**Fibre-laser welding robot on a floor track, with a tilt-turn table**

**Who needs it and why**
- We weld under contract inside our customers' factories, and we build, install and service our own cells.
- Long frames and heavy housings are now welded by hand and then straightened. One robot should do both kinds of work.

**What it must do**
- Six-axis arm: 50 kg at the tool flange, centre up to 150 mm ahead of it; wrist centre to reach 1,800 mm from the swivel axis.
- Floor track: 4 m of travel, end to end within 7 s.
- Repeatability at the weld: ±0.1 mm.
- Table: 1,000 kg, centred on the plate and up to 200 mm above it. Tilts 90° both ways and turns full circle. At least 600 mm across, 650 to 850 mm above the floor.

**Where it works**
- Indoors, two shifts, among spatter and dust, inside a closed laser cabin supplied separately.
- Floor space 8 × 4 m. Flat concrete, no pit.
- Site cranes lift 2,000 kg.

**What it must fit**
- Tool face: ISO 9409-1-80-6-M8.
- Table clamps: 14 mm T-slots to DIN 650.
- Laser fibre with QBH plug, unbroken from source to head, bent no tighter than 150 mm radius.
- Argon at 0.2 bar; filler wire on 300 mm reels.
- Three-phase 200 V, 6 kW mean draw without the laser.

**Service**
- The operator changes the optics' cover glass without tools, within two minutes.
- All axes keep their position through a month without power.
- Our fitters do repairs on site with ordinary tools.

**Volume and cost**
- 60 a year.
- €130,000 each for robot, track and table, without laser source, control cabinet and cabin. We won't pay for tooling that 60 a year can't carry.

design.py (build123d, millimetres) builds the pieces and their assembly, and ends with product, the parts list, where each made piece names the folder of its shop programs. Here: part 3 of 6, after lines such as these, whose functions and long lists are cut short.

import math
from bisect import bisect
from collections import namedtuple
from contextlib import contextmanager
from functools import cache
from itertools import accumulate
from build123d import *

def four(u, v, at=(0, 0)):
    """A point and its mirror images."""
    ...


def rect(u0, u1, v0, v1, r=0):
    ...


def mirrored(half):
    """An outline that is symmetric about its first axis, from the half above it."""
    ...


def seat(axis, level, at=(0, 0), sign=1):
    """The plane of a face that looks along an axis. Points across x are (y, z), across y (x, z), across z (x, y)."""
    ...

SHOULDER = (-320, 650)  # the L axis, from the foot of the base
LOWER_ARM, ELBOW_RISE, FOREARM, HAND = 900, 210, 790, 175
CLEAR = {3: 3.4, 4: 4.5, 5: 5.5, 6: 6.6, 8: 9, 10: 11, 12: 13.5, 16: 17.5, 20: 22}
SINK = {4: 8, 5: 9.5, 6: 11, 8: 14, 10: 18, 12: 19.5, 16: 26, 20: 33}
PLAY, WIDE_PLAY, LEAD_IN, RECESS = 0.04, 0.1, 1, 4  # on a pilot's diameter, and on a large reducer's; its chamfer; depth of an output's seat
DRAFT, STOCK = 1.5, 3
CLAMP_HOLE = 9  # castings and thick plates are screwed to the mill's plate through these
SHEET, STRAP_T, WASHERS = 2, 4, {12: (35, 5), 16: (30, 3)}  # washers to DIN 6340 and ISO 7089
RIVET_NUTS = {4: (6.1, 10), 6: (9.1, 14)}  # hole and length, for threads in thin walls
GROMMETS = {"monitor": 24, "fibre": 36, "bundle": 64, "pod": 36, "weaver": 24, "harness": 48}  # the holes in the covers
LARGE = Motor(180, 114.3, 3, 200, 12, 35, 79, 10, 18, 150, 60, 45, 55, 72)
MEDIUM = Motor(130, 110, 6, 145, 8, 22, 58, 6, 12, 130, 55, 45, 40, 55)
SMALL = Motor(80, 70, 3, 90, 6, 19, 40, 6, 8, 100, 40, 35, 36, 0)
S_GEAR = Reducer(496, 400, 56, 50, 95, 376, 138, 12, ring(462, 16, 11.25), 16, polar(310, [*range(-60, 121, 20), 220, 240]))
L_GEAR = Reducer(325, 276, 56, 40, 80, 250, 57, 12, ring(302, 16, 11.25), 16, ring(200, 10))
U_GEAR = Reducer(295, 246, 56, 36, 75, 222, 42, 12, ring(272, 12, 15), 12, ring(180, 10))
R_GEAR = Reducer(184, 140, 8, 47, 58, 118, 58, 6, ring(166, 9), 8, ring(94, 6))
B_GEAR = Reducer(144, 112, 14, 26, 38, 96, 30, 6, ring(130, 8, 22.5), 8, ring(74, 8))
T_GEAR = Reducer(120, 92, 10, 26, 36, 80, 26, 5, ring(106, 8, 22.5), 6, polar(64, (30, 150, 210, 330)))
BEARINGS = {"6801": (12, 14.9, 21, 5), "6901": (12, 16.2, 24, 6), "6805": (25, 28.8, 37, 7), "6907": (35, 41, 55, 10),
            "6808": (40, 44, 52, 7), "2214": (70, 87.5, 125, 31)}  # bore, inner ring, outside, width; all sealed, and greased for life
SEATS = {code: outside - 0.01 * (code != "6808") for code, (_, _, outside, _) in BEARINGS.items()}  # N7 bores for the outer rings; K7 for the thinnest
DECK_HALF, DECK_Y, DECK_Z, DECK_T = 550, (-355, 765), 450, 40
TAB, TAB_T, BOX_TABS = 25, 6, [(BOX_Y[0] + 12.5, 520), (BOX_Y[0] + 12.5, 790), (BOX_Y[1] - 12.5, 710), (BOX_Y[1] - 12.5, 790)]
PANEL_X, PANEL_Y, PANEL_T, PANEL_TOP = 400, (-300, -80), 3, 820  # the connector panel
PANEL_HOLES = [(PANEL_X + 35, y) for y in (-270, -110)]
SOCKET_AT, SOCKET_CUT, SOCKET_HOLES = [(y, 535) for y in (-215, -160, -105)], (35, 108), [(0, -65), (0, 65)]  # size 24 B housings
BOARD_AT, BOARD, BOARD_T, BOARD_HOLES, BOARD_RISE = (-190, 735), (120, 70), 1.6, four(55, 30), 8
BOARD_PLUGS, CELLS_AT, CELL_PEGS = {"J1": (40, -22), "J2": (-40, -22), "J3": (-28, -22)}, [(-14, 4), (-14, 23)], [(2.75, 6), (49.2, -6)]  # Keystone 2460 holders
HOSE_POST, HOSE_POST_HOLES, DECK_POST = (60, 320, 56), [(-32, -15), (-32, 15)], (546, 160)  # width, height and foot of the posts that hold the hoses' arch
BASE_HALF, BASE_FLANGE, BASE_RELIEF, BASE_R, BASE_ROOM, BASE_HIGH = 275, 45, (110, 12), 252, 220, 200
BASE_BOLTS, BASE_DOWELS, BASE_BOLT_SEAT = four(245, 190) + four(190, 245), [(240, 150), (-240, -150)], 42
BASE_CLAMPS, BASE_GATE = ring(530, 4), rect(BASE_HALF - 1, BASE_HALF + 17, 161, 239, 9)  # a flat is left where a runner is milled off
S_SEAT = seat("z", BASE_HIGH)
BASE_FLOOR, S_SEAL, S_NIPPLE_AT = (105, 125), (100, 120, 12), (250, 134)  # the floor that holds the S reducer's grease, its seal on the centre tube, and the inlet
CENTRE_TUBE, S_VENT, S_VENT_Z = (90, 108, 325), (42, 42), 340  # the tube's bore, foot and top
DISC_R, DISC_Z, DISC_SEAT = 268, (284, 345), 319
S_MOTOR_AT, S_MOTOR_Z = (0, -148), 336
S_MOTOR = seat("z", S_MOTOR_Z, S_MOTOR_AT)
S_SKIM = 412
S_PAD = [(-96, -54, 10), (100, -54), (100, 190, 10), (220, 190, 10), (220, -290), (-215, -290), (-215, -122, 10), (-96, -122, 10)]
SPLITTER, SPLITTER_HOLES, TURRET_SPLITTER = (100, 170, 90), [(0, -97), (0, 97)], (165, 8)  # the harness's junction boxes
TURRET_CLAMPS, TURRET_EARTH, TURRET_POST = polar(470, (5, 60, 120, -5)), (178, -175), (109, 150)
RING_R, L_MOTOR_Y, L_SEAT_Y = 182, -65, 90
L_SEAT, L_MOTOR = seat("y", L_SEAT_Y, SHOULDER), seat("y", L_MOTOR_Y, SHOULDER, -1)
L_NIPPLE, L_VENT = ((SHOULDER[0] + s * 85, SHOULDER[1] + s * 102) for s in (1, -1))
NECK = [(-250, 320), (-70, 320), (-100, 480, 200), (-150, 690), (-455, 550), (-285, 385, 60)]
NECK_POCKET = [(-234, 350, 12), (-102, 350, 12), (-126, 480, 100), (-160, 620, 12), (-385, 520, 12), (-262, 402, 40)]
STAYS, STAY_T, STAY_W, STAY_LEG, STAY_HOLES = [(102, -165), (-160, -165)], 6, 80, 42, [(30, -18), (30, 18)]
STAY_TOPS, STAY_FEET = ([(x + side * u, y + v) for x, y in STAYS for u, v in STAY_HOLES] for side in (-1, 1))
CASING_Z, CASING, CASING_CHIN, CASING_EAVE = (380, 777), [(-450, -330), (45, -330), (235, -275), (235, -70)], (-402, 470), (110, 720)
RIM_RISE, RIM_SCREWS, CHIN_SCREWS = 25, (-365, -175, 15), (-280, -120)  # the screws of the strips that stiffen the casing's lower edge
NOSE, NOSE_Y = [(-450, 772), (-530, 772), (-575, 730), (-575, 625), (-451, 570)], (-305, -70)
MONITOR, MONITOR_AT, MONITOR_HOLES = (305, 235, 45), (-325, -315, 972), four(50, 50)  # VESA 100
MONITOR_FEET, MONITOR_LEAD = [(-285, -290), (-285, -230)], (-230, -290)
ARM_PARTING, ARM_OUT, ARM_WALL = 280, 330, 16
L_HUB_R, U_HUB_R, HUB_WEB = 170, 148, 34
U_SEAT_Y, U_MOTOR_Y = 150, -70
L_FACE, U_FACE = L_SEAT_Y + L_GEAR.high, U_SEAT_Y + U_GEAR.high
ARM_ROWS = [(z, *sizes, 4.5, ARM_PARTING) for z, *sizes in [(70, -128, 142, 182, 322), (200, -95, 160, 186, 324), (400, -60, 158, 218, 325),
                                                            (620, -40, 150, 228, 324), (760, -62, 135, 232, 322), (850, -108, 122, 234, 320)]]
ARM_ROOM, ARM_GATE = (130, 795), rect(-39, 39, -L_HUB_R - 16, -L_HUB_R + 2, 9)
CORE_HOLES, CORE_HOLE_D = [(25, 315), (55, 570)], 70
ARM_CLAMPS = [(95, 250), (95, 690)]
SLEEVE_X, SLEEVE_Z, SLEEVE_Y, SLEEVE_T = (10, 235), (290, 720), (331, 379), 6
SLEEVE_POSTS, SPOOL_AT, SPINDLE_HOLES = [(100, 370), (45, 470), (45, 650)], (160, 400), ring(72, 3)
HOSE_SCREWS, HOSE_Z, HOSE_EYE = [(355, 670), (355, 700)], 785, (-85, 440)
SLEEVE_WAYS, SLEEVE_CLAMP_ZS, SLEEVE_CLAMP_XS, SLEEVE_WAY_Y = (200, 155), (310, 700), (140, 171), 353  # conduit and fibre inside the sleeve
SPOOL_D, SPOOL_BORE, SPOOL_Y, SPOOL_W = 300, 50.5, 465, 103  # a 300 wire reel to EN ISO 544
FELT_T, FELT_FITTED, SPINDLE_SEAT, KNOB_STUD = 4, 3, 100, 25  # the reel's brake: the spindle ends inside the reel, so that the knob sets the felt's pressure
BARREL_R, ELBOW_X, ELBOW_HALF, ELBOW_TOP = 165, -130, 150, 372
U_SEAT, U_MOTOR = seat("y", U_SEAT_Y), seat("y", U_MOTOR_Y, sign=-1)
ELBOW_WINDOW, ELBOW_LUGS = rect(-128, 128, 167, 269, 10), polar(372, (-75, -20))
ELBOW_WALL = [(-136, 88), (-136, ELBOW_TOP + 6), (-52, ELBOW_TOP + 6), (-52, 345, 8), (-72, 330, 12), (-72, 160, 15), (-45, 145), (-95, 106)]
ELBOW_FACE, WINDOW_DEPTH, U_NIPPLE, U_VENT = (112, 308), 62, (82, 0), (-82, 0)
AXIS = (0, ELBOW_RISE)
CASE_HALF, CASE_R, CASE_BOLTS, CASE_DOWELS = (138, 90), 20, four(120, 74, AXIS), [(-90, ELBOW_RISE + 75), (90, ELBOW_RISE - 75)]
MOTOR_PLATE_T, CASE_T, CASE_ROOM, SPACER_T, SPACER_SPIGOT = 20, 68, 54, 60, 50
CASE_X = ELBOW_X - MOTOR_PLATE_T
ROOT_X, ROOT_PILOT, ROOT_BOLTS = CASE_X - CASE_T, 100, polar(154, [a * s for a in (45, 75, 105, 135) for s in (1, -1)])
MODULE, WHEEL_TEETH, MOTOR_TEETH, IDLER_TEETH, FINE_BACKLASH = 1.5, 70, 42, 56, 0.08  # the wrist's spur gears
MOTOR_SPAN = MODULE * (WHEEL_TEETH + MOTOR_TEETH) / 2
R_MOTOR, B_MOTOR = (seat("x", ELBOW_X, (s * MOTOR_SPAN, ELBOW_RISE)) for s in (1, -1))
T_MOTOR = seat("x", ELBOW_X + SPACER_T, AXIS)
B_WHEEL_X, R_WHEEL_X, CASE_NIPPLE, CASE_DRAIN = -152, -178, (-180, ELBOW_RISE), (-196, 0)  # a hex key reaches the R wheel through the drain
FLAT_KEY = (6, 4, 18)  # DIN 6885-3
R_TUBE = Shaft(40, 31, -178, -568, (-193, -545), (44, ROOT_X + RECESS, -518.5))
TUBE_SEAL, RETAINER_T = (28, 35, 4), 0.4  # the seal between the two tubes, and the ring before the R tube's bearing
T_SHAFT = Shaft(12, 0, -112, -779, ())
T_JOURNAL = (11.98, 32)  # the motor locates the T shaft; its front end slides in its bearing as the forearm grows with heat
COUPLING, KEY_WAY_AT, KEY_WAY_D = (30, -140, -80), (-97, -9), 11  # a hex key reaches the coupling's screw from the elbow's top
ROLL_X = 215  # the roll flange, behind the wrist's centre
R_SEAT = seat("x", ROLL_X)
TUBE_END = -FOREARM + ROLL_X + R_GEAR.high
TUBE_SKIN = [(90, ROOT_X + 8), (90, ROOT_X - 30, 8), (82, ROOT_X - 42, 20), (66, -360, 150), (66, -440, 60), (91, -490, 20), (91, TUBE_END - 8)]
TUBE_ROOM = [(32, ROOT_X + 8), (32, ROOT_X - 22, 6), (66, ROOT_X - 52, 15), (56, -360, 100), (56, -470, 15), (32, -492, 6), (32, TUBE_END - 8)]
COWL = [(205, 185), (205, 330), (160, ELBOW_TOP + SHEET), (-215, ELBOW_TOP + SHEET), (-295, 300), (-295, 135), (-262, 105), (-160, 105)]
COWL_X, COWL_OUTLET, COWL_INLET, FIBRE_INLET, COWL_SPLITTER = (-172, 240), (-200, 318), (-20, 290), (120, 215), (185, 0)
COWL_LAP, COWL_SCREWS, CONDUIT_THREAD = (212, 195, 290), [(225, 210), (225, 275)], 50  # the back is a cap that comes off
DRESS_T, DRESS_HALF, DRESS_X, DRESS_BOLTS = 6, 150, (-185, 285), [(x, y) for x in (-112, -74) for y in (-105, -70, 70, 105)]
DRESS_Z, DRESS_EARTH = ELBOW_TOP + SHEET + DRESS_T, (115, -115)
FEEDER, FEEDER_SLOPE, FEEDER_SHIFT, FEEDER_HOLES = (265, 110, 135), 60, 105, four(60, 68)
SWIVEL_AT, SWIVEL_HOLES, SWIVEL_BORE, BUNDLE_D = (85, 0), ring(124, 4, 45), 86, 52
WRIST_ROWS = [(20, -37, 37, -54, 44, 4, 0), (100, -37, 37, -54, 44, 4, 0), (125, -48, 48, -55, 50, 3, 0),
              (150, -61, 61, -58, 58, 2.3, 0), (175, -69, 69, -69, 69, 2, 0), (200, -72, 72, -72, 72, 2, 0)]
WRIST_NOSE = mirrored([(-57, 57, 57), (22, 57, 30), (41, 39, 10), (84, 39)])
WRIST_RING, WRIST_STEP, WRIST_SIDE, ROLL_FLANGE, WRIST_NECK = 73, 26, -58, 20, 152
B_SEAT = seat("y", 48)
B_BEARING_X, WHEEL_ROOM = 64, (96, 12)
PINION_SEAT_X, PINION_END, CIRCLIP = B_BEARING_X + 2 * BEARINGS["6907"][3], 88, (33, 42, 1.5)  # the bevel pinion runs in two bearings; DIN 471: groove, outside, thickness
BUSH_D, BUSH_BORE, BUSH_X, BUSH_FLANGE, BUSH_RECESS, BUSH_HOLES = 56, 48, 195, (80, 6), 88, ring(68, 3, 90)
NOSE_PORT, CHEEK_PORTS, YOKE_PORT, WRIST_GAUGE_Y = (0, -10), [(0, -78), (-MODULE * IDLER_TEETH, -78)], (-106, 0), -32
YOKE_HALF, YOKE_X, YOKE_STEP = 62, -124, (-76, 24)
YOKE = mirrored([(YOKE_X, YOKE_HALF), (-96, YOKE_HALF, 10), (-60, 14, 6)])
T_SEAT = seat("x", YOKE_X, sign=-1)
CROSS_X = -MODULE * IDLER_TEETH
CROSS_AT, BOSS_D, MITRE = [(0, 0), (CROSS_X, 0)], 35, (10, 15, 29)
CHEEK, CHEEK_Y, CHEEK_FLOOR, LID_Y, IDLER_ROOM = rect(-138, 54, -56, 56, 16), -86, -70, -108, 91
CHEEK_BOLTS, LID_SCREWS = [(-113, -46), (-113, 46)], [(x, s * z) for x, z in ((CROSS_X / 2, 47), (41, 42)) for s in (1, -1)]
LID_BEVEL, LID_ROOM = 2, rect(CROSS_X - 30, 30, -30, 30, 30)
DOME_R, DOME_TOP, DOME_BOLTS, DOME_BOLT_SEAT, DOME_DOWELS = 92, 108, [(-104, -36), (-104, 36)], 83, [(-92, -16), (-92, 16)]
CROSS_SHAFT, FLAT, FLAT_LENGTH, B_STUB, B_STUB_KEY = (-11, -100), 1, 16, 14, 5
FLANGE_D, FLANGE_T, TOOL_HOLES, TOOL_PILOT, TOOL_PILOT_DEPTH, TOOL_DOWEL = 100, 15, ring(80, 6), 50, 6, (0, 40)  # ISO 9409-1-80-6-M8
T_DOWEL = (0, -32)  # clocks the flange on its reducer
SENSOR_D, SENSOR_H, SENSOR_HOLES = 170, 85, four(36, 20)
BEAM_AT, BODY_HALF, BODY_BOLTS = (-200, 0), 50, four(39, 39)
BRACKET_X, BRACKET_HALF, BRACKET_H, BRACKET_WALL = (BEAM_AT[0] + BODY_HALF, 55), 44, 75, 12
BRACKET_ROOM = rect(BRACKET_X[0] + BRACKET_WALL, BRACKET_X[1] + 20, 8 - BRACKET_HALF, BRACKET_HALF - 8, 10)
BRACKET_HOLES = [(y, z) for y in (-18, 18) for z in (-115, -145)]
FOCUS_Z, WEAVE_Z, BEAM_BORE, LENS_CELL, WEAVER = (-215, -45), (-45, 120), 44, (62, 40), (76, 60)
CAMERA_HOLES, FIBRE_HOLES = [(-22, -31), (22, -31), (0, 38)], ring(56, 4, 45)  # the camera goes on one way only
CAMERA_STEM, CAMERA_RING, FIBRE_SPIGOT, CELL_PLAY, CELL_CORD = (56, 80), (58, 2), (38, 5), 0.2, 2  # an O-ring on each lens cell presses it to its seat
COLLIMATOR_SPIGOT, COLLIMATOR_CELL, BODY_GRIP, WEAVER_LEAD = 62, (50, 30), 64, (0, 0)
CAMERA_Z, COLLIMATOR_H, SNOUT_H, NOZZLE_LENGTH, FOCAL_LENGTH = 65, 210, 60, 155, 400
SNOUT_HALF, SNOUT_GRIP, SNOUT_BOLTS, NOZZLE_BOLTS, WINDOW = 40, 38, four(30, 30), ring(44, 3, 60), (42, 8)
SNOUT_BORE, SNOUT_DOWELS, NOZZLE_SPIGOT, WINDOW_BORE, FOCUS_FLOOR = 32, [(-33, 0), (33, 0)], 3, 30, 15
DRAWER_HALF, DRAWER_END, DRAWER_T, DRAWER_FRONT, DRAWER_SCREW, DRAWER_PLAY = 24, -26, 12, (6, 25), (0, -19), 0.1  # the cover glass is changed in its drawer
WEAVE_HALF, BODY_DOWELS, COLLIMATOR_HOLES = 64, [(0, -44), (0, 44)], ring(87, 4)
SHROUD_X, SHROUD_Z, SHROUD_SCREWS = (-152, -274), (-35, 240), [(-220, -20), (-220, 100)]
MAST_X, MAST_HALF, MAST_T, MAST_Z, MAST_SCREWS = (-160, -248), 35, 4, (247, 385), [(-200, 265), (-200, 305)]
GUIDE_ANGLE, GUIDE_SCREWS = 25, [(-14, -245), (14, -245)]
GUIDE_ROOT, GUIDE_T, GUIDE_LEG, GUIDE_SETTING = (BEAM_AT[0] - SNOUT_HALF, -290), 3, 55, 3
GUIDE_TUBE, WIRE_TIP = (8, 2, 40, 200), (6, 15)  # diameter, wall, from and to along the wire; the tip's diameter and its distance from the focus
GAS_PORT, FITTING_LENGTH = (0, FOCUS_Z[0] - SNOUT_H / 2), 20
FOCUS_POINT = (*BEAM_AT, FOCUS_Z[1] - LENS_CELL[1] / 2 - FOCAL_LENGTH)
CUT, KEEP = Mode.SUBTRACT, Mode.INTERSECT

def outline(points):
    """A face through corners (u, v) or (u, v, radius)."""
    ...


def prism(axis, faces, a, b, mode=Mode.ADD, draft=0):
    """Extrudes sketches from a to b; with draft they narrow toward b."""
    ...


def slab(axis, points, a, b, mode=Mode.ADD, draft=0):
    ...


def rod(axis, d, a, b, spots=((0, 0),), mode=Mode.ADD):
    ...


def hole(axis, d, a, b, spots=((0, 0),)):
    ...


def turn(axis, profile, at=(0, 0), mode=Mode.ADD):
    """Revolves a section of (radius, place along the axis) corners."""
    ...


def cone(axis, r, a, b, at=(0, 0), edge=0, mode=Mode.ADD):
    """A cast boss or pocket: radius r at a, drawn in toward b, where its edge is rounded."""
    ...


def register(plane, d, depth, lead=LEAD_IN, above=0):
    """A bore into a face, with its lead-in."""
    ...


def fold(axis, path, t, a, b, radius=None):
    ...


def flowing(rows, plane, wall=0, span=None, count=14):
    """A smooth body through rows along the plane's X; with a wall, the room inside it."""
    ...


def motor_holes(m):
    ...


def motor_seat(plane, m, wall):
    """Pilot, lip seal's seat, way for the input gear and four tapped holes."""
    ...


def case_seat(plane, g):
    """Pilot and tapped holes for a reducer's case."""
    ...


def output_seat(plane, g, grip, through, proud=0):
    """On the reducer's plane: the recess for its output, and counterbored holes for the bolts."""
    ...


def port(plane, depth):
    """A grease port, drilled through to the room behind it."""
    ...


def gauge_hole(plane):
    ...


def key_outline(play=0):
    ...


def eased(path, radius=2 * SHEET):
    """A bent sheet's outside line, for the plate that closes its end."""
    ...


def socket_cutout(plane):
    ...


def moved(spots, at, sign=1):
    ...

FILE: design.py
def make_plug_panel():
    with BuildPart() as panel:
        fold("y", [(PANEL_X, PANEL_TOP), (PANEL_X, DECK_Z), (PANEL_X + 55, DECK_Z)], PANEL_T, *PANEL_Y)
        hole("z", CLEAR[6], DECK_Z, DECK_Z + PANEL_T, PANEL_HOLES)
        for at in SOCKET_AT:
            socket_cutout(seat("x", PANEL_X, at, -1))
        hole(seat("x", PANEL_X, BOARD_AT), 4.2, 0, PANEL_T, BOARD_HOLES)
    return panel.part


def make_backup_board():
    """Keeps the encoders' turn counters alive while the cabinet is off."""
    with BuildPart() as board:
        slab("z", rect(-BOARD[0] / 2, BOARD[0] / 2, -BOARD[1] / 2, BOARD[1] / 2), 0, BOARD_T)
        hole("z", 3.2, 0, BOARD_T, BOARD_HOLES)
        hole("z", 2.65, 0, BOARD_T, [(x + u, y + v) for x, y in CELLS_AT for u, v in CELL_PEGS])
    return board.part


# ---- Arm castings: <name>_casting is the piece as poured, with its machining stock
def base_core():
    (low, top), waist = BASE_FLOOR, S_SEAL[0] / 2 - 2
    with BuildPart() as core:
        turn("z", [(0, -45), (BASE_ROOM - 2, -45), (BASE_ROOM, BASE_RELIEF[1]), (BASE_ROOM - 3, low, 12), (waist, low, 4), (waist, top, 4), (S_GEAR.pilot / 2 - 4, top, 5), (S_GEAR.pilot / 2 - 7, 245), (0, 245)])
    return core.part


@cache
def base_casting():
    gap, parting = BASE_RELIEF
    with BuildPart() as casting:
        slab("z", rect(-BASE_HALF, BASE_HALF, -BASE_HALF, BASE_HALF, 20), parting, BASE_FLANGE, draft=DRAFT)
        for u, v in four((BASE_HALF + gap) / 2, (BASE_HALF + gap) / 2):
            half = (BASE_HALF - gap) / 2
            slab("z", rect(u - half, u + half, v - half, v + half, 20), parting, -STOCK, draft=DRAFT)
        turn("z", [(0, BASE_FLANGE - 1), (BASE_R + 6, BASE_FLANGE - 1), (BASE_R + 6, BASE_FLANGE), (BASE_R, BASE_FLANGE, 5), (BASE_R - 4, BASE_HIGH + STOCK), (0, BASE_HIGH + STOCK)])
        add(base_core(), mode=CUT)
    return casting.part


def make_base():
    with BuildPart() as base:
        add(base_casting())
        slab("z", rect(-300, 300, -300, 300), 0, BASE_HIGH, KEEP)
        case_seat(S_SEAT, S_GEAR)
        hole("z", CLEAR[20], 0, BASE_FLANGE, BASE_BOLTS)
        hole("z", 36, BASE_BOLT_SEAT, BASE_FLANGE + 1, BASE_BOLTS)
        hole("z", 12, 0, BASE_FLANGE, BASE_DOWELS)
        hole("z", CLAMP_HOLE, 0, BASE_FLANGE, BASE_CLAMPS)
        slab("z", BASE_GATE, 0, BASE_FLANGE, CUT)
        hole("z", S_SEAL[0] + 6, *BASE_FLOOR)
        register(seat("z", BASE_FLOOR[1]), S_SEAL[1], S_SEAL[2] + 1)
        port(seat("y", S_NIPPLE_AT[0], (0, S_NIPPLE_AT[1])), 60)
        gauge_hole(seat("y", 3 - BASE_R, (0, BASE_HIGH - 20), -1))
    return base.part


def make_centre_tube():
    """Turns with the turret, and keeps the S reducer's grease from the harness."""
    bore, low, top = CENTRE_TUBE
    with BuildPart() as tube:
        turn("z", [(bore / 2, low), (S_SEAL[0] / 2 - 1, low), (S_SEAL[0] / 2 + 0.02, low + 3), (S_SEAL[0] / 2 + 0.02, top - 3), (S_SEAL[0] / 2 - 1, top), (bore / 2, top)])
    return tube.part


def gear_room(g, mouth, floor, room, prints):
    """The core for a reducer's housing, about y: the pilot with its stock, the room behind it and the two prints."""
    r, step = g.pilot / 2 - 4, mouth - g.nose
    return [(0, prints[0]), (20, prints[0]), (22, floor, 4), (room, floor, 15), (room, step - 10, 4), (r, step + 2, 4), (r - 3, prints[1]), (0, prints[1])]


def turret_core():
    with BuildPart() as core:
        turn("y", gear_room(L_GEAR, L_SEAT_Y, L_MOTOR_Y + 30, 146, (-110, 135)), SHOULDER)
    return core.part


@cache
def turret_casting():
    low, high = DISC_Z
    fall = DISC_R * math.tan(math.radians(DRAFT))
    with BuildPart() as casting:
        turn("z", [(0, low), (DISC_R, low, 10), (DISC_R, high, 14), (0, high)])
        slab("x", [(0, low + 0.5), (DISC_R + 1, low + fall), (DISC_R + 1, high - fall), (0, high - 0.5), (-DISC_R - 1, high - fall), (-DISC_R - 1, low + fall)], -300, 300, KEEP)
        for face, web, end in ((75, 14, L_SEAT_Y + STOCK), (-30, -14, L_MOTOR_Y - STOCK)):
            slab("y", NECK, 0, face, draft=DRAFT)
            slab("y", NECK_POCKET, face, web, CUT, 2)
            cone("y", RING_R, 0, end, SHOULDER, 8)
        add(turret_core(), mode=CUT)
    return casting.part


def make_turret():
    with BuildPart() as turret:
        add(turret_casting())
        hole("y", 2 * RING_R + 10, L_SEAT_Y, L_SEAT_Y + 5, [SHOULDER])
        hole("y", 2 * RING_R + 10, L_MOTOR_Y, L_MOTOR_Y - 5, [SHOULDER])
        case_seat(L_SEAT, L_GEAR)
        motor_seat(L_MOTOR, LARGE, 40)
        hole("z", S_SKIM, DISC_Z[0] - 1, BASE_HIGH + S_GEAR.high - RECESS)
        output_seat(S_SEAT, S_GEAR, DISC_SEAT - BASE_HIGH - S_GEAR.high, 65)
        slab("z", S_PAD, S_MOTOR_Z, DISC_Z[1], CUT)
        motor_seat(S_MOTOR, LARGE, 60)
        hole("z", CENTRE_TUBE[0], *DISC_Z)
        hole("z", S_SEAL[0], DISC_Z[0], CENTRE_TUBE[2])
        hole("z", 14, S_VENT_Z, DISC_Z[1], [S_VENT])
        port(seat("z", S_VENT_Z, S_VENT), 50)
        hole("z", 8, S_MOTOR_Z, S_MOTOR_Z - 18, moved(HOSE_POST_HOLES, TURRET_POST, -1))
        gauge_hole(seat("y", -DISC_R, (0, sum(DISC_Z) / 2), -1))
        gauge_hole(seat("x", SHOULDER[0] - RING_R + 1, (50, SHOULDER[1]), -1))
        hole("z", 6, S_MOTOR_Z, S_MOTOR_Z - 16, STAY_FEET + [TURRET_EARTH] + moved(SPLITTER_HOLES, TURRET_SPLITTER))
        hole("z", CLAMP_HOLE, *DISC_Z, TURRET_CLAMPS)
        hole("y", 8, L_MOTOR_Y, L_MOTOR_Y + 35, [L_NIPPLE, L_VENT])
    return turret.part


ARM_PLANE = Plane((0, 0, 0), x_dir=(0, 0, 1), z_dir=(0, 1, 0))
HUBS = ((0, L_HUB_R, L_FACE), (LOWER_ARM, U_HUB_R, U_FACE))


@cache
def lower_arm_body():
    with BuildPart() as body:
        add(flowing(ARM_ROWS, ARM_PLANE))
        for z, r, face in HUBS:
            cone("y", r, ARM_PARTING, ARM_OUT, (0, z), 14)
            cone("y", r, ARM_PARTING, face - RECESS - STOCK, (0, z), 8)
        for at in SLEEVE_POSTS:
            cone("y", 19, ARM_PARTING + 20, SLEEVE_Y[1] - SLEEVE_T + STOCK, at)
    return body.part


def hub_core(z, r, face):
    with BuildPart() as core:
        turn("y", [(0, face + HUB_WEB), (r - 36, face + HUB_WEB, 14), (r - 33, ARM_OUT), (r - 34, ARM_OUT + 35), (0, ARM_OUT + 35)], (0, z))
    return core.part


def arm_prints():
    with BuildPart() as prints:
        for at in CORE_HOLES:
            for end in (160, 365):
                cone("y", CORE_HOLE_D / 2 - 2, ARM_PARTING, end, at)
    return prints.part


@cache
def arm_core():
    with BuildPart() as core:
        add(flowing(ARM_ROWS, ARM_PLANE, ARM_WALL, ARM_ROOM, 12))
        for z, r, _ in HUBS:
            hole("y", 2 * r - 12, 0, ARM_OUT, [(0, z)])
        add(arm_prints())
    return core.part


def make_lower_arm():
    with BuildPart() as arm:
        add(lower_arm_body())
        add(arm_core(), mode=CUT)
        for (z, r, face), g in zip(HUBS, (L_GEAR, U_GEAR)):
            add(hub_core(z, r, face), mode=CUT)
            hole("y", 2 * r + 2, face - RECESS, face - RECESS - 5, [(0, z)])
            output_seat(seat("y", face - g.high, (0, z)), g, HUB_WEB - 3, HUB_WEB + 2)
        hole("y", 60, SLEEVE_Y[1] - SLEEVE_T, SLEEVE_Y[1] + 5, SLEEVE_POSTS)
        hole("y", 8, SLEEVE_Y[1] - SLEEVE_T, SLEEVE_Y[1] - SLEEVE_T - 20, SLEEVE_POSTS)
        hole("y", CORE_HOLE_D, 170, ARM_PARTING - 25, CORE_HOLES)
        hole("y", CLAMP_HOLE, 170, ARM_OUT, ARM_CLAMPS)
        slab("y", ARM_GATE, ARM_PARTING - 20, ARM_OUT, CUT)
        gauge_hole(seat("x", 2 - L_HUB_R, (L_FACE + 18, 0), -1))
        gauge_hole(seat("x", U_HUB_R - 1, (U_FACE + 18, LOWER_ARM)))
    return arm.part


def elbow_core():
    with BuildPart() as core:
        turn("y", gear_room(U_GEAR, U_SEAT_Y, U_MOTOR_Y + 36, 132, (-115, 195)))
    return core.part


@cache
def elbow_casting():
    with BuildPart() as casting:
        cone("y", BARREL_R, 0, U_SEAT_Y + STOCK, edge=5)
        cone("y", BARREL_R, 0, U_MOTOR_Y + 14, edge=16)
        cone("y", 100, U_MOTOR_Y + 15, U_MOTOR_Y - STOCK)
        for side in (-1, 1):
            slab("y", ELBOW_WALL, 0, side * (ELBOW_HALF - 4), draft=DRAFT)
            for at in ELBOW_LUGS:
                cone("y", 28, 0, side * 14, at, 4)
        add(elbow_core(), mode=CUT)
    return casting.part

def make_elbow():
    with BuildPart() as elbow:
        add(elbow_casting())
        slab("z", rect(-250, 250, U_MOTOR_Y - 100, U_SEAT_Y), -250, ELBOW_TOP, KEEP)
        hole("y", 210, U_MOTOR_Y, U_MOTOR_Y - 5)
        case_seat(U_SEAT, U_GEAR)
        motor_seat(U_MOTOR, MEDIUM, 45)
        slab("y", rect(ELBOW_X - 10, ELBOW_X, *ELBOW_FACE), -ELBOW_HALF, ELBOW_HALF, CUT)
        slab("x", ELBOW_WINDOW, ELBOW_X, ELBOW_X + WINDOW_DEPTH, CUT)
        hole("x", 10, ELBOW_X, ELBOW_X + 28, CASE_BOLTS)
        hole("x", 8, ELBOW_X, ELBOW_X + 16, CASE_DOWELS)
        hole("z", 8, ELBOW_TOP, ELBOW_TOP - 20, DRESS_BOLTS)
        hole("y", CLAMP_HOLE, -15, 15, ELBOW_LUGS)
        hole("y", 8, U_MOTOR_Y, U_MOTOR_Y + 40, [U_NIPPLE, U_VENT])
        hole("z", KEY_WAY_D, ELBOW_TOP, ELBOW_RISE, [KEY_WAY_AT])
        gauge_hole(seat("x", BARREL_R - 3, (U_SEAT_Y - 25, 0)))
    return elbow.part


# ---- Wrist drive
def case_outline():
    return rect(-CASE_HALF[0], CASE_HALF[0], ELBOW_RISE - CASE_HALF[1], ELBOW_RISE + CASE_HALF[1], CASE_R)


def make_motor_plate():
    _, _, outside, width = BEARINGS["6805"]
    with BuildPart() as plate:
        slab("x", case_outline(), ELBOW_X, CASE_X)
        for plane in (R_MOTOR, B_MOTOR):
            register(plane, SMALL.pilot, MOTOR_PLATE_T, 0.5)
        register(seat("x", ELBOW_X, AXIS), SPACER_SPIGOT, 3, 0.5)
        register(seat("x", CASE_X, AXIS, -1), SEATS["6805"], width, 0.5)
        hole("x", outside - 3, ELBOW_X, CASE_X, [AXIS])
        for plane in (R_MOTOR, B_MOTOR, seat("x", ELBOW_X, AXIS)):
            hole(plane, SMALL.bolt, 0, -MOTOR_PLATE_T, motor_holes(SMALL))
        hole("x", CLEAR[10], ELBOW_X, CASE_X, CASE_BOLTS)
        hole("x", 8, ELBOW_X, CASE_X, CASE_DOWELS)
    return plate.part


def make_motor_spacer():
    half = SMALL.square / 2
    with BuildPart() as spacer:
        slab("z", rect(-half, half, -half, half, 6), -SPACER_T, 0)
        rod("z", SPACER_SPIGOT - PLAY, -SPACER_T, -SPACER_T - 2.5)
        register(Plane.XY, SMALL.pilot, SMALL.nose + 1, 0.5)
        hole("z", COUPLING[0] + 6, 0, -SPACER_T - 3)
        hole("z", CLEAR[SMALL.bolt], 0, -SPACER_T, motor_holes(SMALL))
        hole("y", KEY_WAY_D, 0, half, [(KEY_WAY_AT[1], KEY_WAY_AT[0] - T_MOTOR.origin.X)])
    return spacer.part


def gear_pocket():
    wheel, pinion = MODULE * WHEEL_TEETH / 2 + 4.5, MODULE * MOTOR_TEETH / 2 + 4.5
    return outline(rect(-MOTOR_SPAN - pinion, MOTOR_SPAN + pinion, ELBOW_RISE - pinion, ELBOW_RISE + pinion, pinion)) + Pos(*AXIS) * Face(Wire.make_circle(wheel))


def make_gear_case():
    _, _, outside, width = BEARINGS["6808"]
    with BuildPart() as case:
        slab("x", case_outline(), CASE_X, ROOT_X)
        prism("x", [gear_pocket()], CASE_X, CASE_X - CASE_ROOM, CUT)
        register(seat("x", ROOT_X, AXIS, -1), ROOT_PILOT, RECESS, 0.5)
        register(seat("x", ROOT_X + RECESS, AXIS, -1), SEATS["6808"], width, 0.5)
        hole("x", outside - 4, CASE_X, ROOT_X, [AXIS])
        hole(seat("x", CASE_X, AXIS), CLEAR[8], 0, -CASE_T, ROOT_BOLTS)
        hole(seat("x", CASE_X, AXIS), SINK[8], 0, -9, ROOT_BOLTS)
        hole("x", CLEAR[10], CASE_X, ROOT_X, CASE_BOLTS)
        hole("x", SINK[10], ROOT_X, ROOT_X + 11, CASE_BOLTS)
        hole("x", 8, CASE_X, CASE_X - 16, CASE_DOWELS)
        hole("y", 8, -CASE_HALF[0], -MOTOR_SPAN, [CASE_NIPPLE])
        port(seat("z", ELBOW_RISE - CASE_HALF[1], CASE_DRAIN, -1), 40)
    return case.part


def make_bearing_retainer():
    """Lies under the forearm's spigot, and keeps the outer ring of the R tube's bearing in its seat."""
    with BuildPart() as retainer:
        rod("z", ROOT_PILOT - 1, 0, RETAINER_T)
        hole("z", BEARINGS["6808"][2] - 4, 0, RETAINER_T)
    return retainer.part


def forearm_core():
    with BuildPart() as core:
        turn("x", [(0, ROOT_X + 60), (29, ROOT_X + 54), *TUBE_ROOM, (29, TUBE_END - 54), (0, TUBE_END - 60)], AXIS)
    return core.part


@cache
def forearm_casting():
    back, front, r = ROOT_X + 8, TUBE_END - 8, 95
    with BuildPart() as casting:
        turn("x", [(0, back), *TUBE_SKIN, (0, front)], AXIS)
        slab("z", mirrored([(back - 0.5, 0.01), (back - 2.5, r), (front + 2.5, r), (front + 0.5, 0.01)]), ELBOW_RISE - r, ELBOW_RISE + r, KEEP)
        add(forearm_core(), mode=CUT)
    return casting.part


def make_forearm():
    root = seat("x", ROOT_X, AXIS)
    with BuildPart() as forearm:
        add(forearm_casting())
        turn("x", [(0, ROOT_X + RECESS - 0.5), (ROOT_PILOT / 2 - 0.5, ROOT_X + RECESS - 0.5), ((ROOT_PILOT - PLAY) / 2, ROOT_X + RECESS - 1), ((ROOT_PILOT - PLAY) / 2, ROOT_X),
                   (100, ROOT_X), (100, TUBE_END - RECESS), (0, TUBE_END - RECESS)], AXIS, KEEP)
        register(seat("x", TUBE_END - RECESS, AXIS, -1), R_GEAR.output, RECESS)
        hole(seat("x", TUBE_END, AXIS), R_GEAR.out_bolt, 0, 20, R_GEAR.out_holes)
        hole(root, 8, 0, -22, ROOT_BOLTS)
        gauge_hole(seat("z", ELBOW_RISE + TUBE_SKIN[-1][0], (TUBE_END + 12, 0)))
    return forearm.part


def make_drive_tube(shaft):
    """Along z from its rear end; the keyways look along x."""
    with BuildPart() as tube:
        rod("z", shaft.d, 0, shaft.start - shaft.end)
        rod("z", shaft.body[0], *(shaft.start - x for x in shaft.body[1:]))
        hole("z", shaft.bore, 0, shaft.start - shaft.end)
        if shaft is R_TUBE:
            hole("z", TUBE_SEAL[1], 0, TUBE_SEAL[2])
        for x in shaft.keys:
            slab(Plane((shaft.d / 2, 0, shaft.start - x), (0, 0, 1), (1, 0, 0)), key_outline(), -FLAT_KEY[1] / 2, 1, CUT)
    return tube.part


def make_flatted_shaft(length, flats):
    """A ground shaft along z, with a flat for a set screw at each place given."""
    r = T_SHAFT.d / 2
    with BuildPart() as shaft:
        rod("z", 2 * r, 0, length)
        for z in flats:
            slab("y", rect(r - FLAT, r + 1, z - FLAT_LENGTH / 2, z + FLAT_LENGTH / 2), -r, r, CUT)
    return shaft.part


def make_t_shaft():
    length, (d, journal) = T_SHAFT.start - T_SHAFT.end, T_JOURNAL
    with BuildPart() as shaft:
        add(make_flatted_shaft(length, [length - FLAT_LENGTH / 2]))
        turn("z", rect(d / 2, T_SHAFT.d, length - journal, length), mode=CUT)
    return shaft.part


def make_cross_shaft():
    length = CROSS_SHAFT[0] - CROSS_SHAFT[1]
    return make_flatted_shaft(length, [FLAT_LENGTH / 2, length - FLAT_LENGTH / 2])


# ---- Wrist
WRIST_PLANE = Plane((0, 0, 0), x_dir=(1, 0, 0), z_dir=(0, 1, 0))


def wrist_core():
    with BuildPart() as core:
        turn("x", [(0, 0), (23.5, 0), (23.5, ROLL_X + 44), (0, ROLL_X + 50)])
        r, floor = WHEEL_ROOM[0] / 2 - 3, WHEEL_ROOM[1] + STOCK
        turn("y", [(0, WRIST_SIDE - 35), (19, WRIST_SIDE - 35), (21.5, floor), (r, floor, 4), (r - 2, B_SEAT.origin.Y + 35), (0, B_SEAT.origin.Y + 35)])
    return core.part


@cache
def wrist_casting():
    r, front, back = R_GEAR.d / 2, ROLL_X - ROLL_FLANGE - 5, ROLL_X + 5
    with BuildPart() as casting:
        turn("x", [(0, front), (r, front), (r, back), (0, back)])
        slab("z", mirrored([(front + 0.3, 0.01), (front + 2.3, r + 1), (back - 2.3, r + 1), (back - 0.3, 0.01)]), -r - 1, r + 1, KEEP)
        add(flowing(WRIST_ROWS, WRIST_PLANE, count=12))
        cone("y", WRIST_RING + 1, 0, B_SEAT.origin.Y + STOCK)
        slab("y", WRIST_NOSE, 0, WRIST_SIDE - STOCK, draft=DRAFT)
        add(wrist_core(), mode=CUT)
    return casting.part


def make_wrist_body():
    with BuildPart() as body:
        add(wrist_casting())
        prism("y", [outline(rect(-80, 76, -80, 80)) - outline(WRIST_NOSE)], -1, WRIST_STEP, CUT)
        slab("y", rect(-80, 90, -80, 80), B_SEAT.origin.Y, 60, CUT)
        slab("y", rect(-80, 90, -80, 80), WRIST_SIDE, -70, CUT)
        hole("x", 200, ROLL_X, ROLL_X + 10)
        register(R_SEAT, R_GEAR.pilot, R_GEAR.nose + 1)
        hole(R_SEAT, CLEAR[R_GEAR.case_bolt], 0, -ROLL_FLANGE - 5, R_GEAR.case_holes)
        turn(R_SEAT, rect(WRIST_NECK / 2, R_GEAR.d, -ROLL_FLANGE - 6, -ROLL_FLANGE), mode=CUT)
        hole("x", BUSH_RECESS, ROLL_X, BUSH_X)
        register(seat("x", BUSH_X), BUSH_D, BUSH_X - PINION_SEAT_X)
        hole("x", SEATS["6907"], PINION_SEAT_X, B_BEARING_X)
        hole("x", 4, BUSH_X, BUSH_X - 12, BUSH_HOLES)
        for side in (-1, 1):
            port(seat("z", side * WRIST_NOSE[0][1], NOSE_PORT, side), 40)
        gauge_hole(seat("z", WRIST_NOSE[0][1], (5, WRIST_GAUGE_Y)))
        gauge_hole(seat("z", R_GEAR.d / 2, (ROLL_X - ROLL_FLANGE / 2, 0)))
        case_seat(B_SEAT, B_GEAR)
        hole(B_SEAT, WHEEL_ROOM[0], 0, WHEEL_ROOM[1] - B_SEAT.origin.Y)
        register(seat("y", WRIST_SIDE, sign=-1), SEATS["6907"], BEARINGS["6907"][3], 0.5)
        hole("y", 48, WRIST_SIDE, WHEEL_ROOM[1])
    return body.part


def bush_profile():
    """Along z from the bearings to the flange."""
    (flange, t), bore, r, nose = BUSH_FLANGE, BUSH_BORE / 2, BUSH_D / 2 - 0.05, BEARINGS["6907"][2] / 2 - 0.2
    return [(bore, PINION_SEAT_X), (nose, PINION_SEAT_X), (nose, PINION_SEAT_X + 4), (r, PINION_SEAT_X + 5), (r, BUSH_X), (flange / 2, BUSH_X), (flange / 2, BUSH_X + t), (bore, BUSH_X + t)]


def make_bearing_sleeve():
    """Holds the outer rings of the bevel pinion's bearings against their shoulder."""
    with BuildPart() as sleeve:
        turn("z", bush_profile())
        hole("z", CLEAR[4], BUSH_X, BUSH_X + BUSH_FLANGE[1], BUSH_HOLES)
    return sleeve.part


def make_yoke():
    with BuildPart() as yoke:
        slab("y", YOKE, -YOKE_HALF, YOKE_HALF)
        slab("z", rect(YOKE_STEP[0], 0, YOKE_STEP[1], 70), -70, 70, CUT)
        case_seat(T_SEAT, T_GEAR)
        hole("x", 36, YOKE_X, CROSS_X)
        register(seat("y", -YOKE_HALF, CROSS_AT[1], -1), BOSS_D, YOKE_HALF, 0.5)
        hole("y", 8, -YOKE_HALF, 20 - YOKE_HALF, CHEEK_BOLTS)
        hole("y", 8, YOKE_HALF, YOKE_HALF - 20, DOME_BOLTS)
        hole("y", 8, YOKE_HALF, YOKE_HALF - 11, DOME_DOWELS)
        for side in (-1, 1):
            port(seat("z", side * YOKE_HALF, YOKE_PORT, side), 50)
        gauge_hole(seat("z", YOKE_HALF, (YOKE_PORT[0] + 1, WRIST_GAUGE_Y)))
    return yoke.part


@cache
def dome_casting():
    low = YOKE_HALF - STOCK
    with BuildPart() as casting:
        turn("y", [(0, low), (DOME_R, low), (DOME_R - 1, 85, 8), (56, DOME_TOP, 8), (0, DOME_TOP)])
        slab("y", mirrored([(-30, 72), (YOKE_X - 1, 55, 16)]), low, 92, draft=6)
    return casting.part


def make_round_cheek():
    with BuildPart() as cheek:
        add(dome_casting())
        hole("y", 300, YOKE_HALF, YOKE_HALF - 5)
        hole("y", B_GEAR.d + 8, YOKE_HALF, B_SEAT.origin.Y + B_GEAR.high - RECESS)
        output_seat(B_SEAT, B_GEAR, 13, 30)
        hole("y", CLEAR[8], YOKE_HALF, DOME_TOP, DOME_BOLTS)
        hole("y", SINK[8], DOME_BOLT_SEAT, DOME_TOP, DOME_BOLTS)
        hole("y", 8, YOKE_HALF, YOKE_HALF + 11, DOME_DOWELS)
    return cheek.part


def idler_room():
    r = IDLER_ROOM / 2
    return [Pos(*at) * Face(Wire.make_circle(r)) for at in CROSS_AT]


def make_gear_cheek():
    _, _, outside, width = BEARINGS["6901"]
    with BuildPart() as cheek:
        slab("y", CHEEK, -YOKE_HALF, CHEEK_Y)
        rod("y", BOSS_D, -YOKE_HALF, -MITRE[2], CROSS_AT[:1])
        rod("y", BOSS_D - PLAY, -YOKE_HALF, -MITRE[2], CROSS_AT[1:])
        rod("y", BOSS_D + 5, -YOKE_HALF, WRIST_SIDE)
        for room in idler_room():
            prism("y", [room], CHEEK_Y, CHEEK_FLOOR, CUT)
        for at in CROSS_AT:
            register(seat("y", -MITRE[2], at), SEATS["6901"], width, 0.5)
            register(seat("y", CHEEK_FLOOR, at, -1), SEATS["6901"], width, 0.5)
        hole("y", outside - 3, 0, CHEEK_Y, CROSS_AT)
        hole("y", CLEAR[8], -YOKE_HALF, CHEEK_Y, CHEEK_BOLTS)
        hole("y", 5, CHEEK_Y, CHEEK_Y + 15, LID_SCREWS)
        for side, at in zip((1, -1), CHEEK_PORTS):
            hole("z", 8, side * CHEEK[2][1], side * 40, [at])
    return cheek.part


def make_cheek_lid():
    with BuildPart() as lid:
        slab("y", CHEEK, CHEEK_Y, LID_Y)
        chamfer(lid.faces().sort_by(Axis.Y)[0].edges(), LID_BEVEL)
        slab("y", LID_ROOM, CHEEK_Y, LID_Y + 5, CUT)
        hole("y", CLEAR[8], CHEEK_Y, LID_Y, CHEEK_BOLTS)
        hole("y", CLEAR[5], CHEEK_Y, LID_Y, LID_SCREWS)
    return lid.part


def tool_flange_profile():
    r, recess, pilot, top = FLANGE_D / 2, T_GEAR.output / 2, TOOL_PILOT / 2, FLANGE_T + RECESS
    return [(0, TOOL_PILOT_DEPTH), (pilot, TOOL_PILOT_DEPTH), (pilot, 0.5), (pilot + 0.5, 0), (r - 1, 0), (r, 1), (r, top - 1), (r - 1, top), (recess + 0.5, top), (recess, top - 0.5), (recess, FLANGE_T), (0, FLANGE_T)]


def make_tool_flange():
    with BuildPart() as flange:
        turn("z", tool_flange_profile())
        hole("z", CLEAR[T_GEAR.out_bolt], 0, FLANGE_T, T_GEAR.out_holes)
        hole("z", SINK[T_GEAR.out_bolt], 0, 7, T_GEAR.out_holes)
        hole("z", 8, 0, FLANGE_T + RECESS, TOOL_HOLES)
        hole("z", 8, 0, 10, [TOOL_DOWEL])
        hole("z", 6, 0, FLANGE_T, [T_DOWEL])
    return flange.part


# ---- Covers and brackets of the arm
def make_casing_stay():
    top = CASING_Z[1] - SHEET - S_MOTOR_Z
    with BuildPart() as stay:
        fold("y", [(-STAY_LEG - 2, 0), (STAY_T / 2, 0), (STAY_T / 2, top - STAY_T), (STAY_LEG + 2, top - STAY_T)], STAY_T, -STAY_W / 2, STAY_W / 2)
        hole("z", CLEAR[6], 0, STAY_T, [(-u, v) for u, v in STAY_HOLES])
        hole("z", 6, top, top - STAY_T, STAY_HOLES)
    return stay.part


def rim_planes():
    """The rows of screws along the casing's lower edge, seen from outside: on the wall, and on the chin."""
    edge, knee = Vector(CASING_CHIN[0], 0, CASING_Z[0]), Vector(CASING[0][0], 0, CASING_CHIN[1])
    rise = (knee - edge).normalized()
    return seat("y", CASING[0][1], (0, CASING_Z[0] + RIM_RISE), -1), Plane(edge + rise * RIM_RISE, (0, 1, 0), Vector(0, 1, 0).cross(-rise))


def make_rim_strip(screws):
    with BuildPart() as strip:
        slab("z", rect(screws[0] - TAB / 2, screws[-1] + TAB / 2, -TAB / 2, TAB / 2), -TAB_T, 0)
        hole("z", 5, -TAB_T, 0, [(u, 0) for u in screws])
    return strip.part


def make_casing_wall():
    front, back, (chin_x, chin_z), (ridge, eave) = CASING[0][0], CASING[-1][0], CASING_CHIN, CASING_EAVE
    with BuildPart() as wall:
        fold("z", CASING, SHEET, *CASING_Z)
        slab("y", [(front, CASING_Z[0]), (chin_x, CASING_Z[0]), (front, chin_z)], -400, 0, CUT)
        slab("y", [(ridge, CASING_Z[1]), (back - 2.5 * SHEET, eave), (back, eave), (back, CASING_Z[1])], -400, 0, CUT)
        hole(rim_planes()[0], CLEAR[5], 0, -SHEET, [(u, 0) for u in RIM_SCREWS])
    return wall.part


def make_casing_lid():
    (front, near), (knee, _), (back, corner), (_, far) = CASING
    with BuildPart() as lid:
        fold("y", [(back - SHEET, CASING_EAVE[1]), (CASING_EAVE[0], CASING_Z[1]), (front, CASING_Z[1]), (front, CASING_CHIN[1]), (CASING_CHIN[0], CASING_Z[0])], SHEET, near + SHEET, far)
        slab("z", [(0, near), (0, near + SHEET), (knee - 1, near + SHEET), (back, corner + 2 * SHEET), (back, near)], CASING_Z[1], CASING_EAVE[1] - 2 * SHEET, CUT)
        hole("z", CLEAR[6], CASING_Z[1], CASING_Z[1] - SHEET, STAY_TOPS)
        hole("z", CLEAR[5], CASING_Z[1], CASING_Z[1] - SHEET, MONITOR_FEET)
        hole("z", GROMMETS["monitor"], CASING_Z[1], CASING_Z[1] - SHEET, [MONITOR_LEAD])
        hole(rim_planes()[1], CLEAR[5], 0, -SHEET, [(u, 0) for u in CHIN_SCREWS])
    return lid.part


def make_nose():
    with BuildPart() as nose:
        fold("y", NOSE, SHEET, *NOSE_Y)
    return nose.part


def make_nose_side():
    with BuildPart() as side:
        slab("y", eased(NOSE), -SHEET, 0)
    return side.part


def make_monitor_stand():
    x, y, z = MONITOR_AT
    with BuildPart() as stand:
        fold("y", [(x, z + 70), (x, CASING_Z[1]), (x + 60, CASING_Z[1])], STRAP_T, y - 65, y + 105)
        hole("z", CLEAR[5], CASING_Z[1], CASING_Z[1] + STRAP_T, MONITOR_FEET)
        hole(seat("x", x, (y, z)), CLEAR[4], 0, STRAP_T, MONITOR_HOLES)
    return stand.part


def make_arm_sleeve():
    """Covers the harness on the lower arm's far side, and carries the wire spool."""
    (front, back), (low, top) = SLEEVE_X, SLEEVE_Y
    with BuildPart() as sleeve:
        fold("z", [(back, low), (back, top), (front, top), (front, low)], SLEEVE_T, *SLEEVE_Z)
        hole("y", CLEAR[8], top, top - SLEEVE_T, SLEEVE_POSTS)
        hole(seat("y", top, SPOOL_AT), 6, 0, -SLEEVE_T, SPINDLE_HOLES)
        hole("x", 6, front, front + SLEEVE_T, HOSE_SCREWS)
        hole("y", CLEAR[6], top, top - SLEEVE_T, [(x, z) for x in SLEEVE_CLAMP_XS for z in SLEEVE_CLAMP_ZS])
    return sleeve.part


def make_hose_bracket():
    """Holds the elbow's harness off the lower arm."""
    front, (x, y), near = SLEEVE_X[0], HOSE_EYE, SLEEVE_Y[0] + 6
    with BuildPart() as bracket:
        fold("y", [(front, HOSE_SCREWS[0][1] - 15), (front, HOSE_Z), (x - 45, HOSE_Z)], STRAP_T, near, y + 45)
        slab("x", [(SLEEVE_Y[1], 0), (y + 50, 0), (y + 50, HOSE_Z - 25), (SLEEVE_Y[1], SLEEVE_Z[1] - 10)], front - 10, front, CUT)
        hole("x", CLEAR[6], front, front - STRAP_T, HOSE_SCREWS)
        hole("z", GROMMETS["harness"], HOSE_Z, HOSE_Z - STRAP_T, [HOSE_EYE])
    return bracket.part


def spindle_profile():
    shoulder = SPOOL_Y - SLEEVE_Y[1]
    r, end = SPOOL_BORE / 2 - 0.25, shoulder + SPINDLE_SEAT
    return [(0, 0), (44, 0), (44, 8), (30, 8), (30, shoulder), (r, shoulder), (r, end - 1), (r - 1, end), (0, end)]


def make_spool_spindle():
    end = spindle_profile()[-1][1]
    with BuildPart() as spindle:
        turn("z", spindle_profile())
        hole("z", CLEAR[6], 0, 8, SPINDLE_HOLES)
        hole("z", 12, end, end - 28)
    return spindle.part


def make_cowl():
    with BuildPart() as cowl:
        fold("x", COWL, SHEET, *COWL_X)
        hole("z", CLEAR[8], ELBOW_TOP, ELBOW_TOP + SHEET, DRESS_BOLTS)
        hole("z", SWIVEL_BORE, ELBOW_TOP, ELBOW_TOP + SHEET, [SWIVEL_AT])
        hole(seat("z", ELBOW_TOP, COWL_SPLITTER), CLEAR[6], 0, SHEET, SPLITTER_HOLES)
        hole("z", CLEAR[6], ELBOW_TOP, ELBOW_TOP + SHEET, [DRESS_EARTH])
        hole(seat("z", ELBOW_TOP, SWIVEL_AT), 9, 0, SHEET, SWIVEL_HOLES)
        hole("z", KEY_WAY_D, ELBOW_TOP, ELBOW_TOP + SHEET, [KEY_WAY_AT])
        hole("y", CONDUIT_THREAD + 0.5, COWL[0][0], COWL[0][0] - SHEET, [COWL_INLET])
        hole("y", RIVET_NUTS[6][0], COWL[0][0], COWL[4][0], COWL_SCREWS)
        hole("y", GROMMETS["fibre"], COWL[0][0], COWL[0][0] - SHEET, [FIBRE_INLET])
    return cowl.part


def make_cowl_back():
    """A cap, screwed on by two flanges, so that the wrist's motors and the junction box can be reached."""
    (tip, low, top), back, far, near = COWL_LAP, COWL_X[1] + 2 * SHEET, COWL[0][0] + SHEET, COWL[4][0] - SHEET
    with BuildPart() as cap:
        slab("x", [*eased(COWL), (-60, COWL[0][1])], back - SHEET, back)
        slab("z", rect(0, 2 * back, near + 2 * SHEET, far - 2 * SHEET), 0, 2 * ELBOW_TOP, KEEP)
        fold("z", [(tip, near), (back, near), (back, far), (tip, far)], SHEET, low, top)
        hole("y", CLEAR[6], far, near, COWL_SCREWS)
    return cap.part


def make_cowl_front():
    inner = -ELBOW_HALF - 2
    with BuildPart() as front:
        slab("x", eased([(inner, COWL[2][1]), *COWL[3:-1], (inner, COWL[-1][1])]), -SHEET, 0)
        hole("x", GROMMETS["bundle"], -SHEET, 0, [COWL_OUTLET])
    return front.part


def feeder_plane():
    slope = math.radians(FEEDER_SLOPE)
    return Plane((DRESS_X[1] + FEEDER_SHIFT * math.cos(slope), 0, DRESS_Z - FEEDER_SHIFT * math.sin(slope)), (math.cos(slope), 0, -math.sin(slope)), (math.sin(slope), 0, math.cos(slope)))


def make_dress_plate():
    """Clamps the cowl to the elbow, and carries the bundle's swivel and, on its tongue, the wire feeder."""
    tip = feeder_plane().from_local_coords((85, 0, 0))
    with BuildPart() as plate:
        fold("y", [(tip.X, tip.Z), (DRESS_X[1], DRESS_Z), (DRESS_X[0], DRESS_Z)], DRESS_T, -DRESS_HALF, DRESS_HALF, 8)
        for side in (-1, 1):
            slab("z", [(150, side * DRESS_HALF), (225, side * 80), (450, side * 80), (450, side * DRESS_HALF)], 0, DRESS_Z, CUT)
        hole("z", CLEAR[8], DRESS_Z, DRESS_Z - DRESS_T, DRESS_BOLTS)
        hole("z", SWIVEL_BORE, DRESS_Z, DRESS_Z - DRESS_T, [SWIVEL_AT])
        hole("z", KEY_WAY_D, DRESS_Z, DRESS_Z - DRESS_T, [KEY_WAY_AT])
        hole(seat("z", DRESS_Z, COWL_SPLITTER), 6, 0, -DRESS_T, SPLITTER_HOLES)
        hole("z", 6, DRESS_Z, DRESS_Z - DRESS_T, [DRESS_EARTH])
        hole(seat("z", DRESS_Z, SWIVEL_AT), 6, 0, -DRESS_T, SWIVEL_HOLES)
        hole(feeder_plane(), 6, 0, -DRESS_T, FEEDER_HOLES)
    return plate.part


# ---- Welding head; the bodies are built about the beam
def make_head_bracket():
    (front, back), top = BRACKET_X, -SENSOR_H
    with BuildPart() as bracket:
        slab("z", rect(front, back, -BRACKET_HALF, BRACKET_HALF), top, top - BRACKET_H)
        slab("z", BRACKET_ROOM, top - BRACKET_WALL, top - BRACKET_H, CUT)
        hole("z", CLEAR[8], top, top - BRACKET_WALL, SENSOR_HOLES)
        hole("x", CLEAR[6], front, front + BRACKET_WALL, BRACKET_HOLES)
    return bracket.part


def make_focus_body():
    low, top = FOCUS_Z
    with BuildPart() as body:
        slab("z", rect(-BODY_HALF, BODY_HALF, -BODY_HALF, BODY_HALF, 4), low, top)
        hole("z", WINDOW_BORE, low, top)
        hole("z", BEAM_BORE, low + FOCUS_FLOOR, top)
        register(seat("z", top), LENS_CELL[0], LENS_CELL[1] + CELL_PLAY, 0.5)
        hole("z", 5, low, low + 10, SNOUT_DOWELS)
        hole("z", 8, top, top - 21, BODY_BOLTS)
        hole("z", 5, top, top - 10, BODY_DOWELS)
        hole("z", 5, low, low + 16, SNOUT_BOLTS)
        hole("x", 6, BODY_HALF, BODY_HALF - 17, BRACKET_HOLES)
    return body.part


def make_weave_body():
    low, top = WEAVE_Z
    with BuildPart() as body:
        slab("z", rect(-BODY_HALF, BODY_HALF, -WEAVE_HALF, WEAVE_HALF, 4), low, top)
        hole("z", BEAM_BORE, low, top)
        register(seat("z", low, sign=-1), *WEAVER, 0.5)
        register(seat("z", top), COLLIMATOR_SPIGOT, RECESS, 0.5)
        hole("z", CLEAR[8], low, top, BODY_BOLTS)
        hole("z", SINK[8], low + BODY_GRIP, top, BODY_BOLTS)
        hole("z", 5, low, low + 11, BODY_DOWELS)
        hole("z", 5, top, top - 16, COLLIMATOR_HOLES)
        hole("x", CAMERA_STEM[0], -BODY_HALF, CAMERA_STEM[1] + 1 - BODY_HALF, [(0, CAMERA_Z)])
        hole(seat("x", -BODY_HALF, (0, CAMERA_Z), -1), 4, 0, -12, CAMERA_HOLES)
        hole("x", 11, -BODY_HALF, 0, [WEAVER_LEAD])
        for side in (-1, 1):
            hole("y", 4, side * WEAVE_HALF, side * (WEAVE_HALF - 12), [(x - BEAM_AT[0], z) for x, z in SHROUD_SCREWS])
    return body.part


def collimator_profile():
    spigot, cell, depth = (COLLIMATOR_SPIGOT - PLAY) / 2, COLLIMATOR_CELL[0], COLLIMATOR_CELL[1] + CELL_PLAY
    return [(18, depth - RECESS), (cell / 2, depth - RECESS), (cell / 2, -3), (cell / 2 + 0.5, -3.5), (spigot - 0.5, -3.5), (spigot, -3), (spigot, 0), (49, 0), (49, 8), (38, 8),
            (38, COLLIMATOR_H - 1), (37, COLLIMATOR_H), (18, COLLIMATOR_H)]


def make_collimator_tube():
    with BuildPart() as tube:
        turn("z", collimator_profile())
        hole("z", FIBRE_SPIGOT[0], COLLIMATOR_H, COLLIMATOR_H - FIBRE_SPIGOT[1])
        hole("z", CLEAR[5], 0, 8, COLLIMATOR_HOLES)
        hole("z", 4, COLLIMATOR_H, COLLIMATOR_H - 12, FIBRE_HOLES)
        for side in (-1, 1):
            slab("z", rect(-30, 30, side * MAST_HALF, side * 50), MAST_Z[0] - WEAVE_Z[1], COLLIMATOR_H, CUT)
            hole("y", 5, side * MAST_HALF, side * (MAST_HALF - 13), [(x - BEAM_AT[0], z - WEAVE_Z[1]) for x, z in MAST_SCREWS])
    return tube.part


def drawer_way(play=0, end=SNOUT_HALF + 15):
    return rect(play - DRAWER_HALF, DRAWER_HALF - play, DRAWER_END + play, end, 8)


def make_snout():
    """Holds the cover glass's drawer, and takes the shield gas in under it."""
    with BuildPart() as snout:
        slab("z", rect(-SNOUT_HALF, SNOUT_HALF, -SNOUT_HALF, SNOUT_HALF, 4), 0, -SNOUT_H)
        hole("z", SNOUT_BORE, 0, -SNOUT_H)
        slab("z", drawer_way(), 0, -DRAWER_T, CUT)
        hole("y", 5, SNOUT_HALF, SNOUT_HALF - 13, [DRAWER_SCREW])
        hole("z", 5, 0, -11, SNOUT_DOWELS)
        hole("z", CLEAR[5], 0, -SNOUT_H, SNOUT_BOLTS)
        hole("z", SINK[5], -SNOUT_H, -SNOUT_GRIP, SNOUT_BOLTS)
        hole("z", 4, -SNOUT_H, 12 - SNOUT_H, NOZZLE_BOLTS)
        hole("x", 4, -SNOUT_HALF, 12 - SNOUT_HALF, [(y, z - FOCUS_Z[0]) for y, z in GUIDE_SCREWS])
        hole("x", 10, SNOUT_HALF, 0, [(GAS_PORT[0], GAS_PORT[1] - FOCUS_Z[0])])
    return snout.part


def drawer_outline():
    (left, back, r), (right, *_), *_ = drawer_way(DRAWER_PLAY)
    return [(left, back, r), (right, back, r), (right, SNOUT_HALF + DRAWER_FRONT[0]), (left, SNOUT_HALF + DRAWER_FRONT[0])]


def make_glass_drawer():
    with BuildPart() as drawer:
        slab("z", drawer_outline(), -DRAWER_PLAY, -DRAWER_FRONT[1])
        slab("z", rect(-SNOUT_HALF, SNOUT_HALF, -SNOUT_HALF, SNOUT_HALF), -DRAWER_T, -DRAWER_FRONT[1], CUT)
        hole("z", WINDOW_BORE, 0, -DRAWER_T)
        register(seat("z", -DRAWER_PLAY), *WINDOW, 0.5)
        hole("y", CLEAR[5], SNOUT_HALF, SNOUT_HALF + DRAWER_FRONT[0], [DRAWER_SCREW])
    return drawer.part


def nozzle_profile():
    end, spigot = -NOZZLE_LENGTH, (SNOUT_BORE - PLAY) / 2
    return [(10, NOZZLE_SPIGOT), (spigot, NOZZLE_SPIGOT), (spigot, 0), (27, 0), (27, -6), (16.5, -6), (16.5, -70), (14, -73), (14, -118), (7.5, end), (5.5, end), (5.5, -118), (10, -118)]


def make_nozzle():
    with BuildPart() as nozzle:
        turn("z", nozzle_profile())
        hole("z", CLEAR[4], 0, -6, NOZZLE_BOLTS)
    return nozzle.part


def guide_plane():
    """z runs back along the filler wire from the focus."""
    lean = math.radians(GUIDE_ANGLE)
    return Plane(FOCUS_POINT, (0, 1, 0), (-math.sin(lean), 0, math.cos(lean)))


def make_guide_bracket():
    """Its slots set the wire onto the focus."""
    (x, z), lean, r = GUIDE_ROOT, math.radians(GUIDE_ANGLE), CLEAR[4] / 2
    with BuildPart() as bracket:
        fold("y", [(x - GUIDE_LEG * math.cos(lean), z - GUIDE_LEG * math.sin(lean)), (x, z), (x, z + 60)], GUIDE_T, -24, 24)
        prism("x", [Pos(*at) * outline(rect(-r, r, -r - GUIDE_SETTING, r + GUIDE_SETTING, r)) for at in GUIDE_SCREWS], x, x - GUIDE_T, CUT)
        hole(guide_plane(), GUIDE_TUBE[0] + 0.1, *GUIDE_TUBE[2:])
    return bracket.part

def make_wire_guide():
    d, wall, start, end = GUIDE_TUBE
    with BuildPart() as guide:
        rod("z", d, start, end)
        hole("z", d - 2 * wall, start, end)
        hole("z", 5, start, start + 10)
    return guide.part


def shroud_path():
    (back, front), half = SHROUD_X, WEAVE_HALF + SHEET
    return [(back, half), (front, half), (front, -half), (back, -half)]
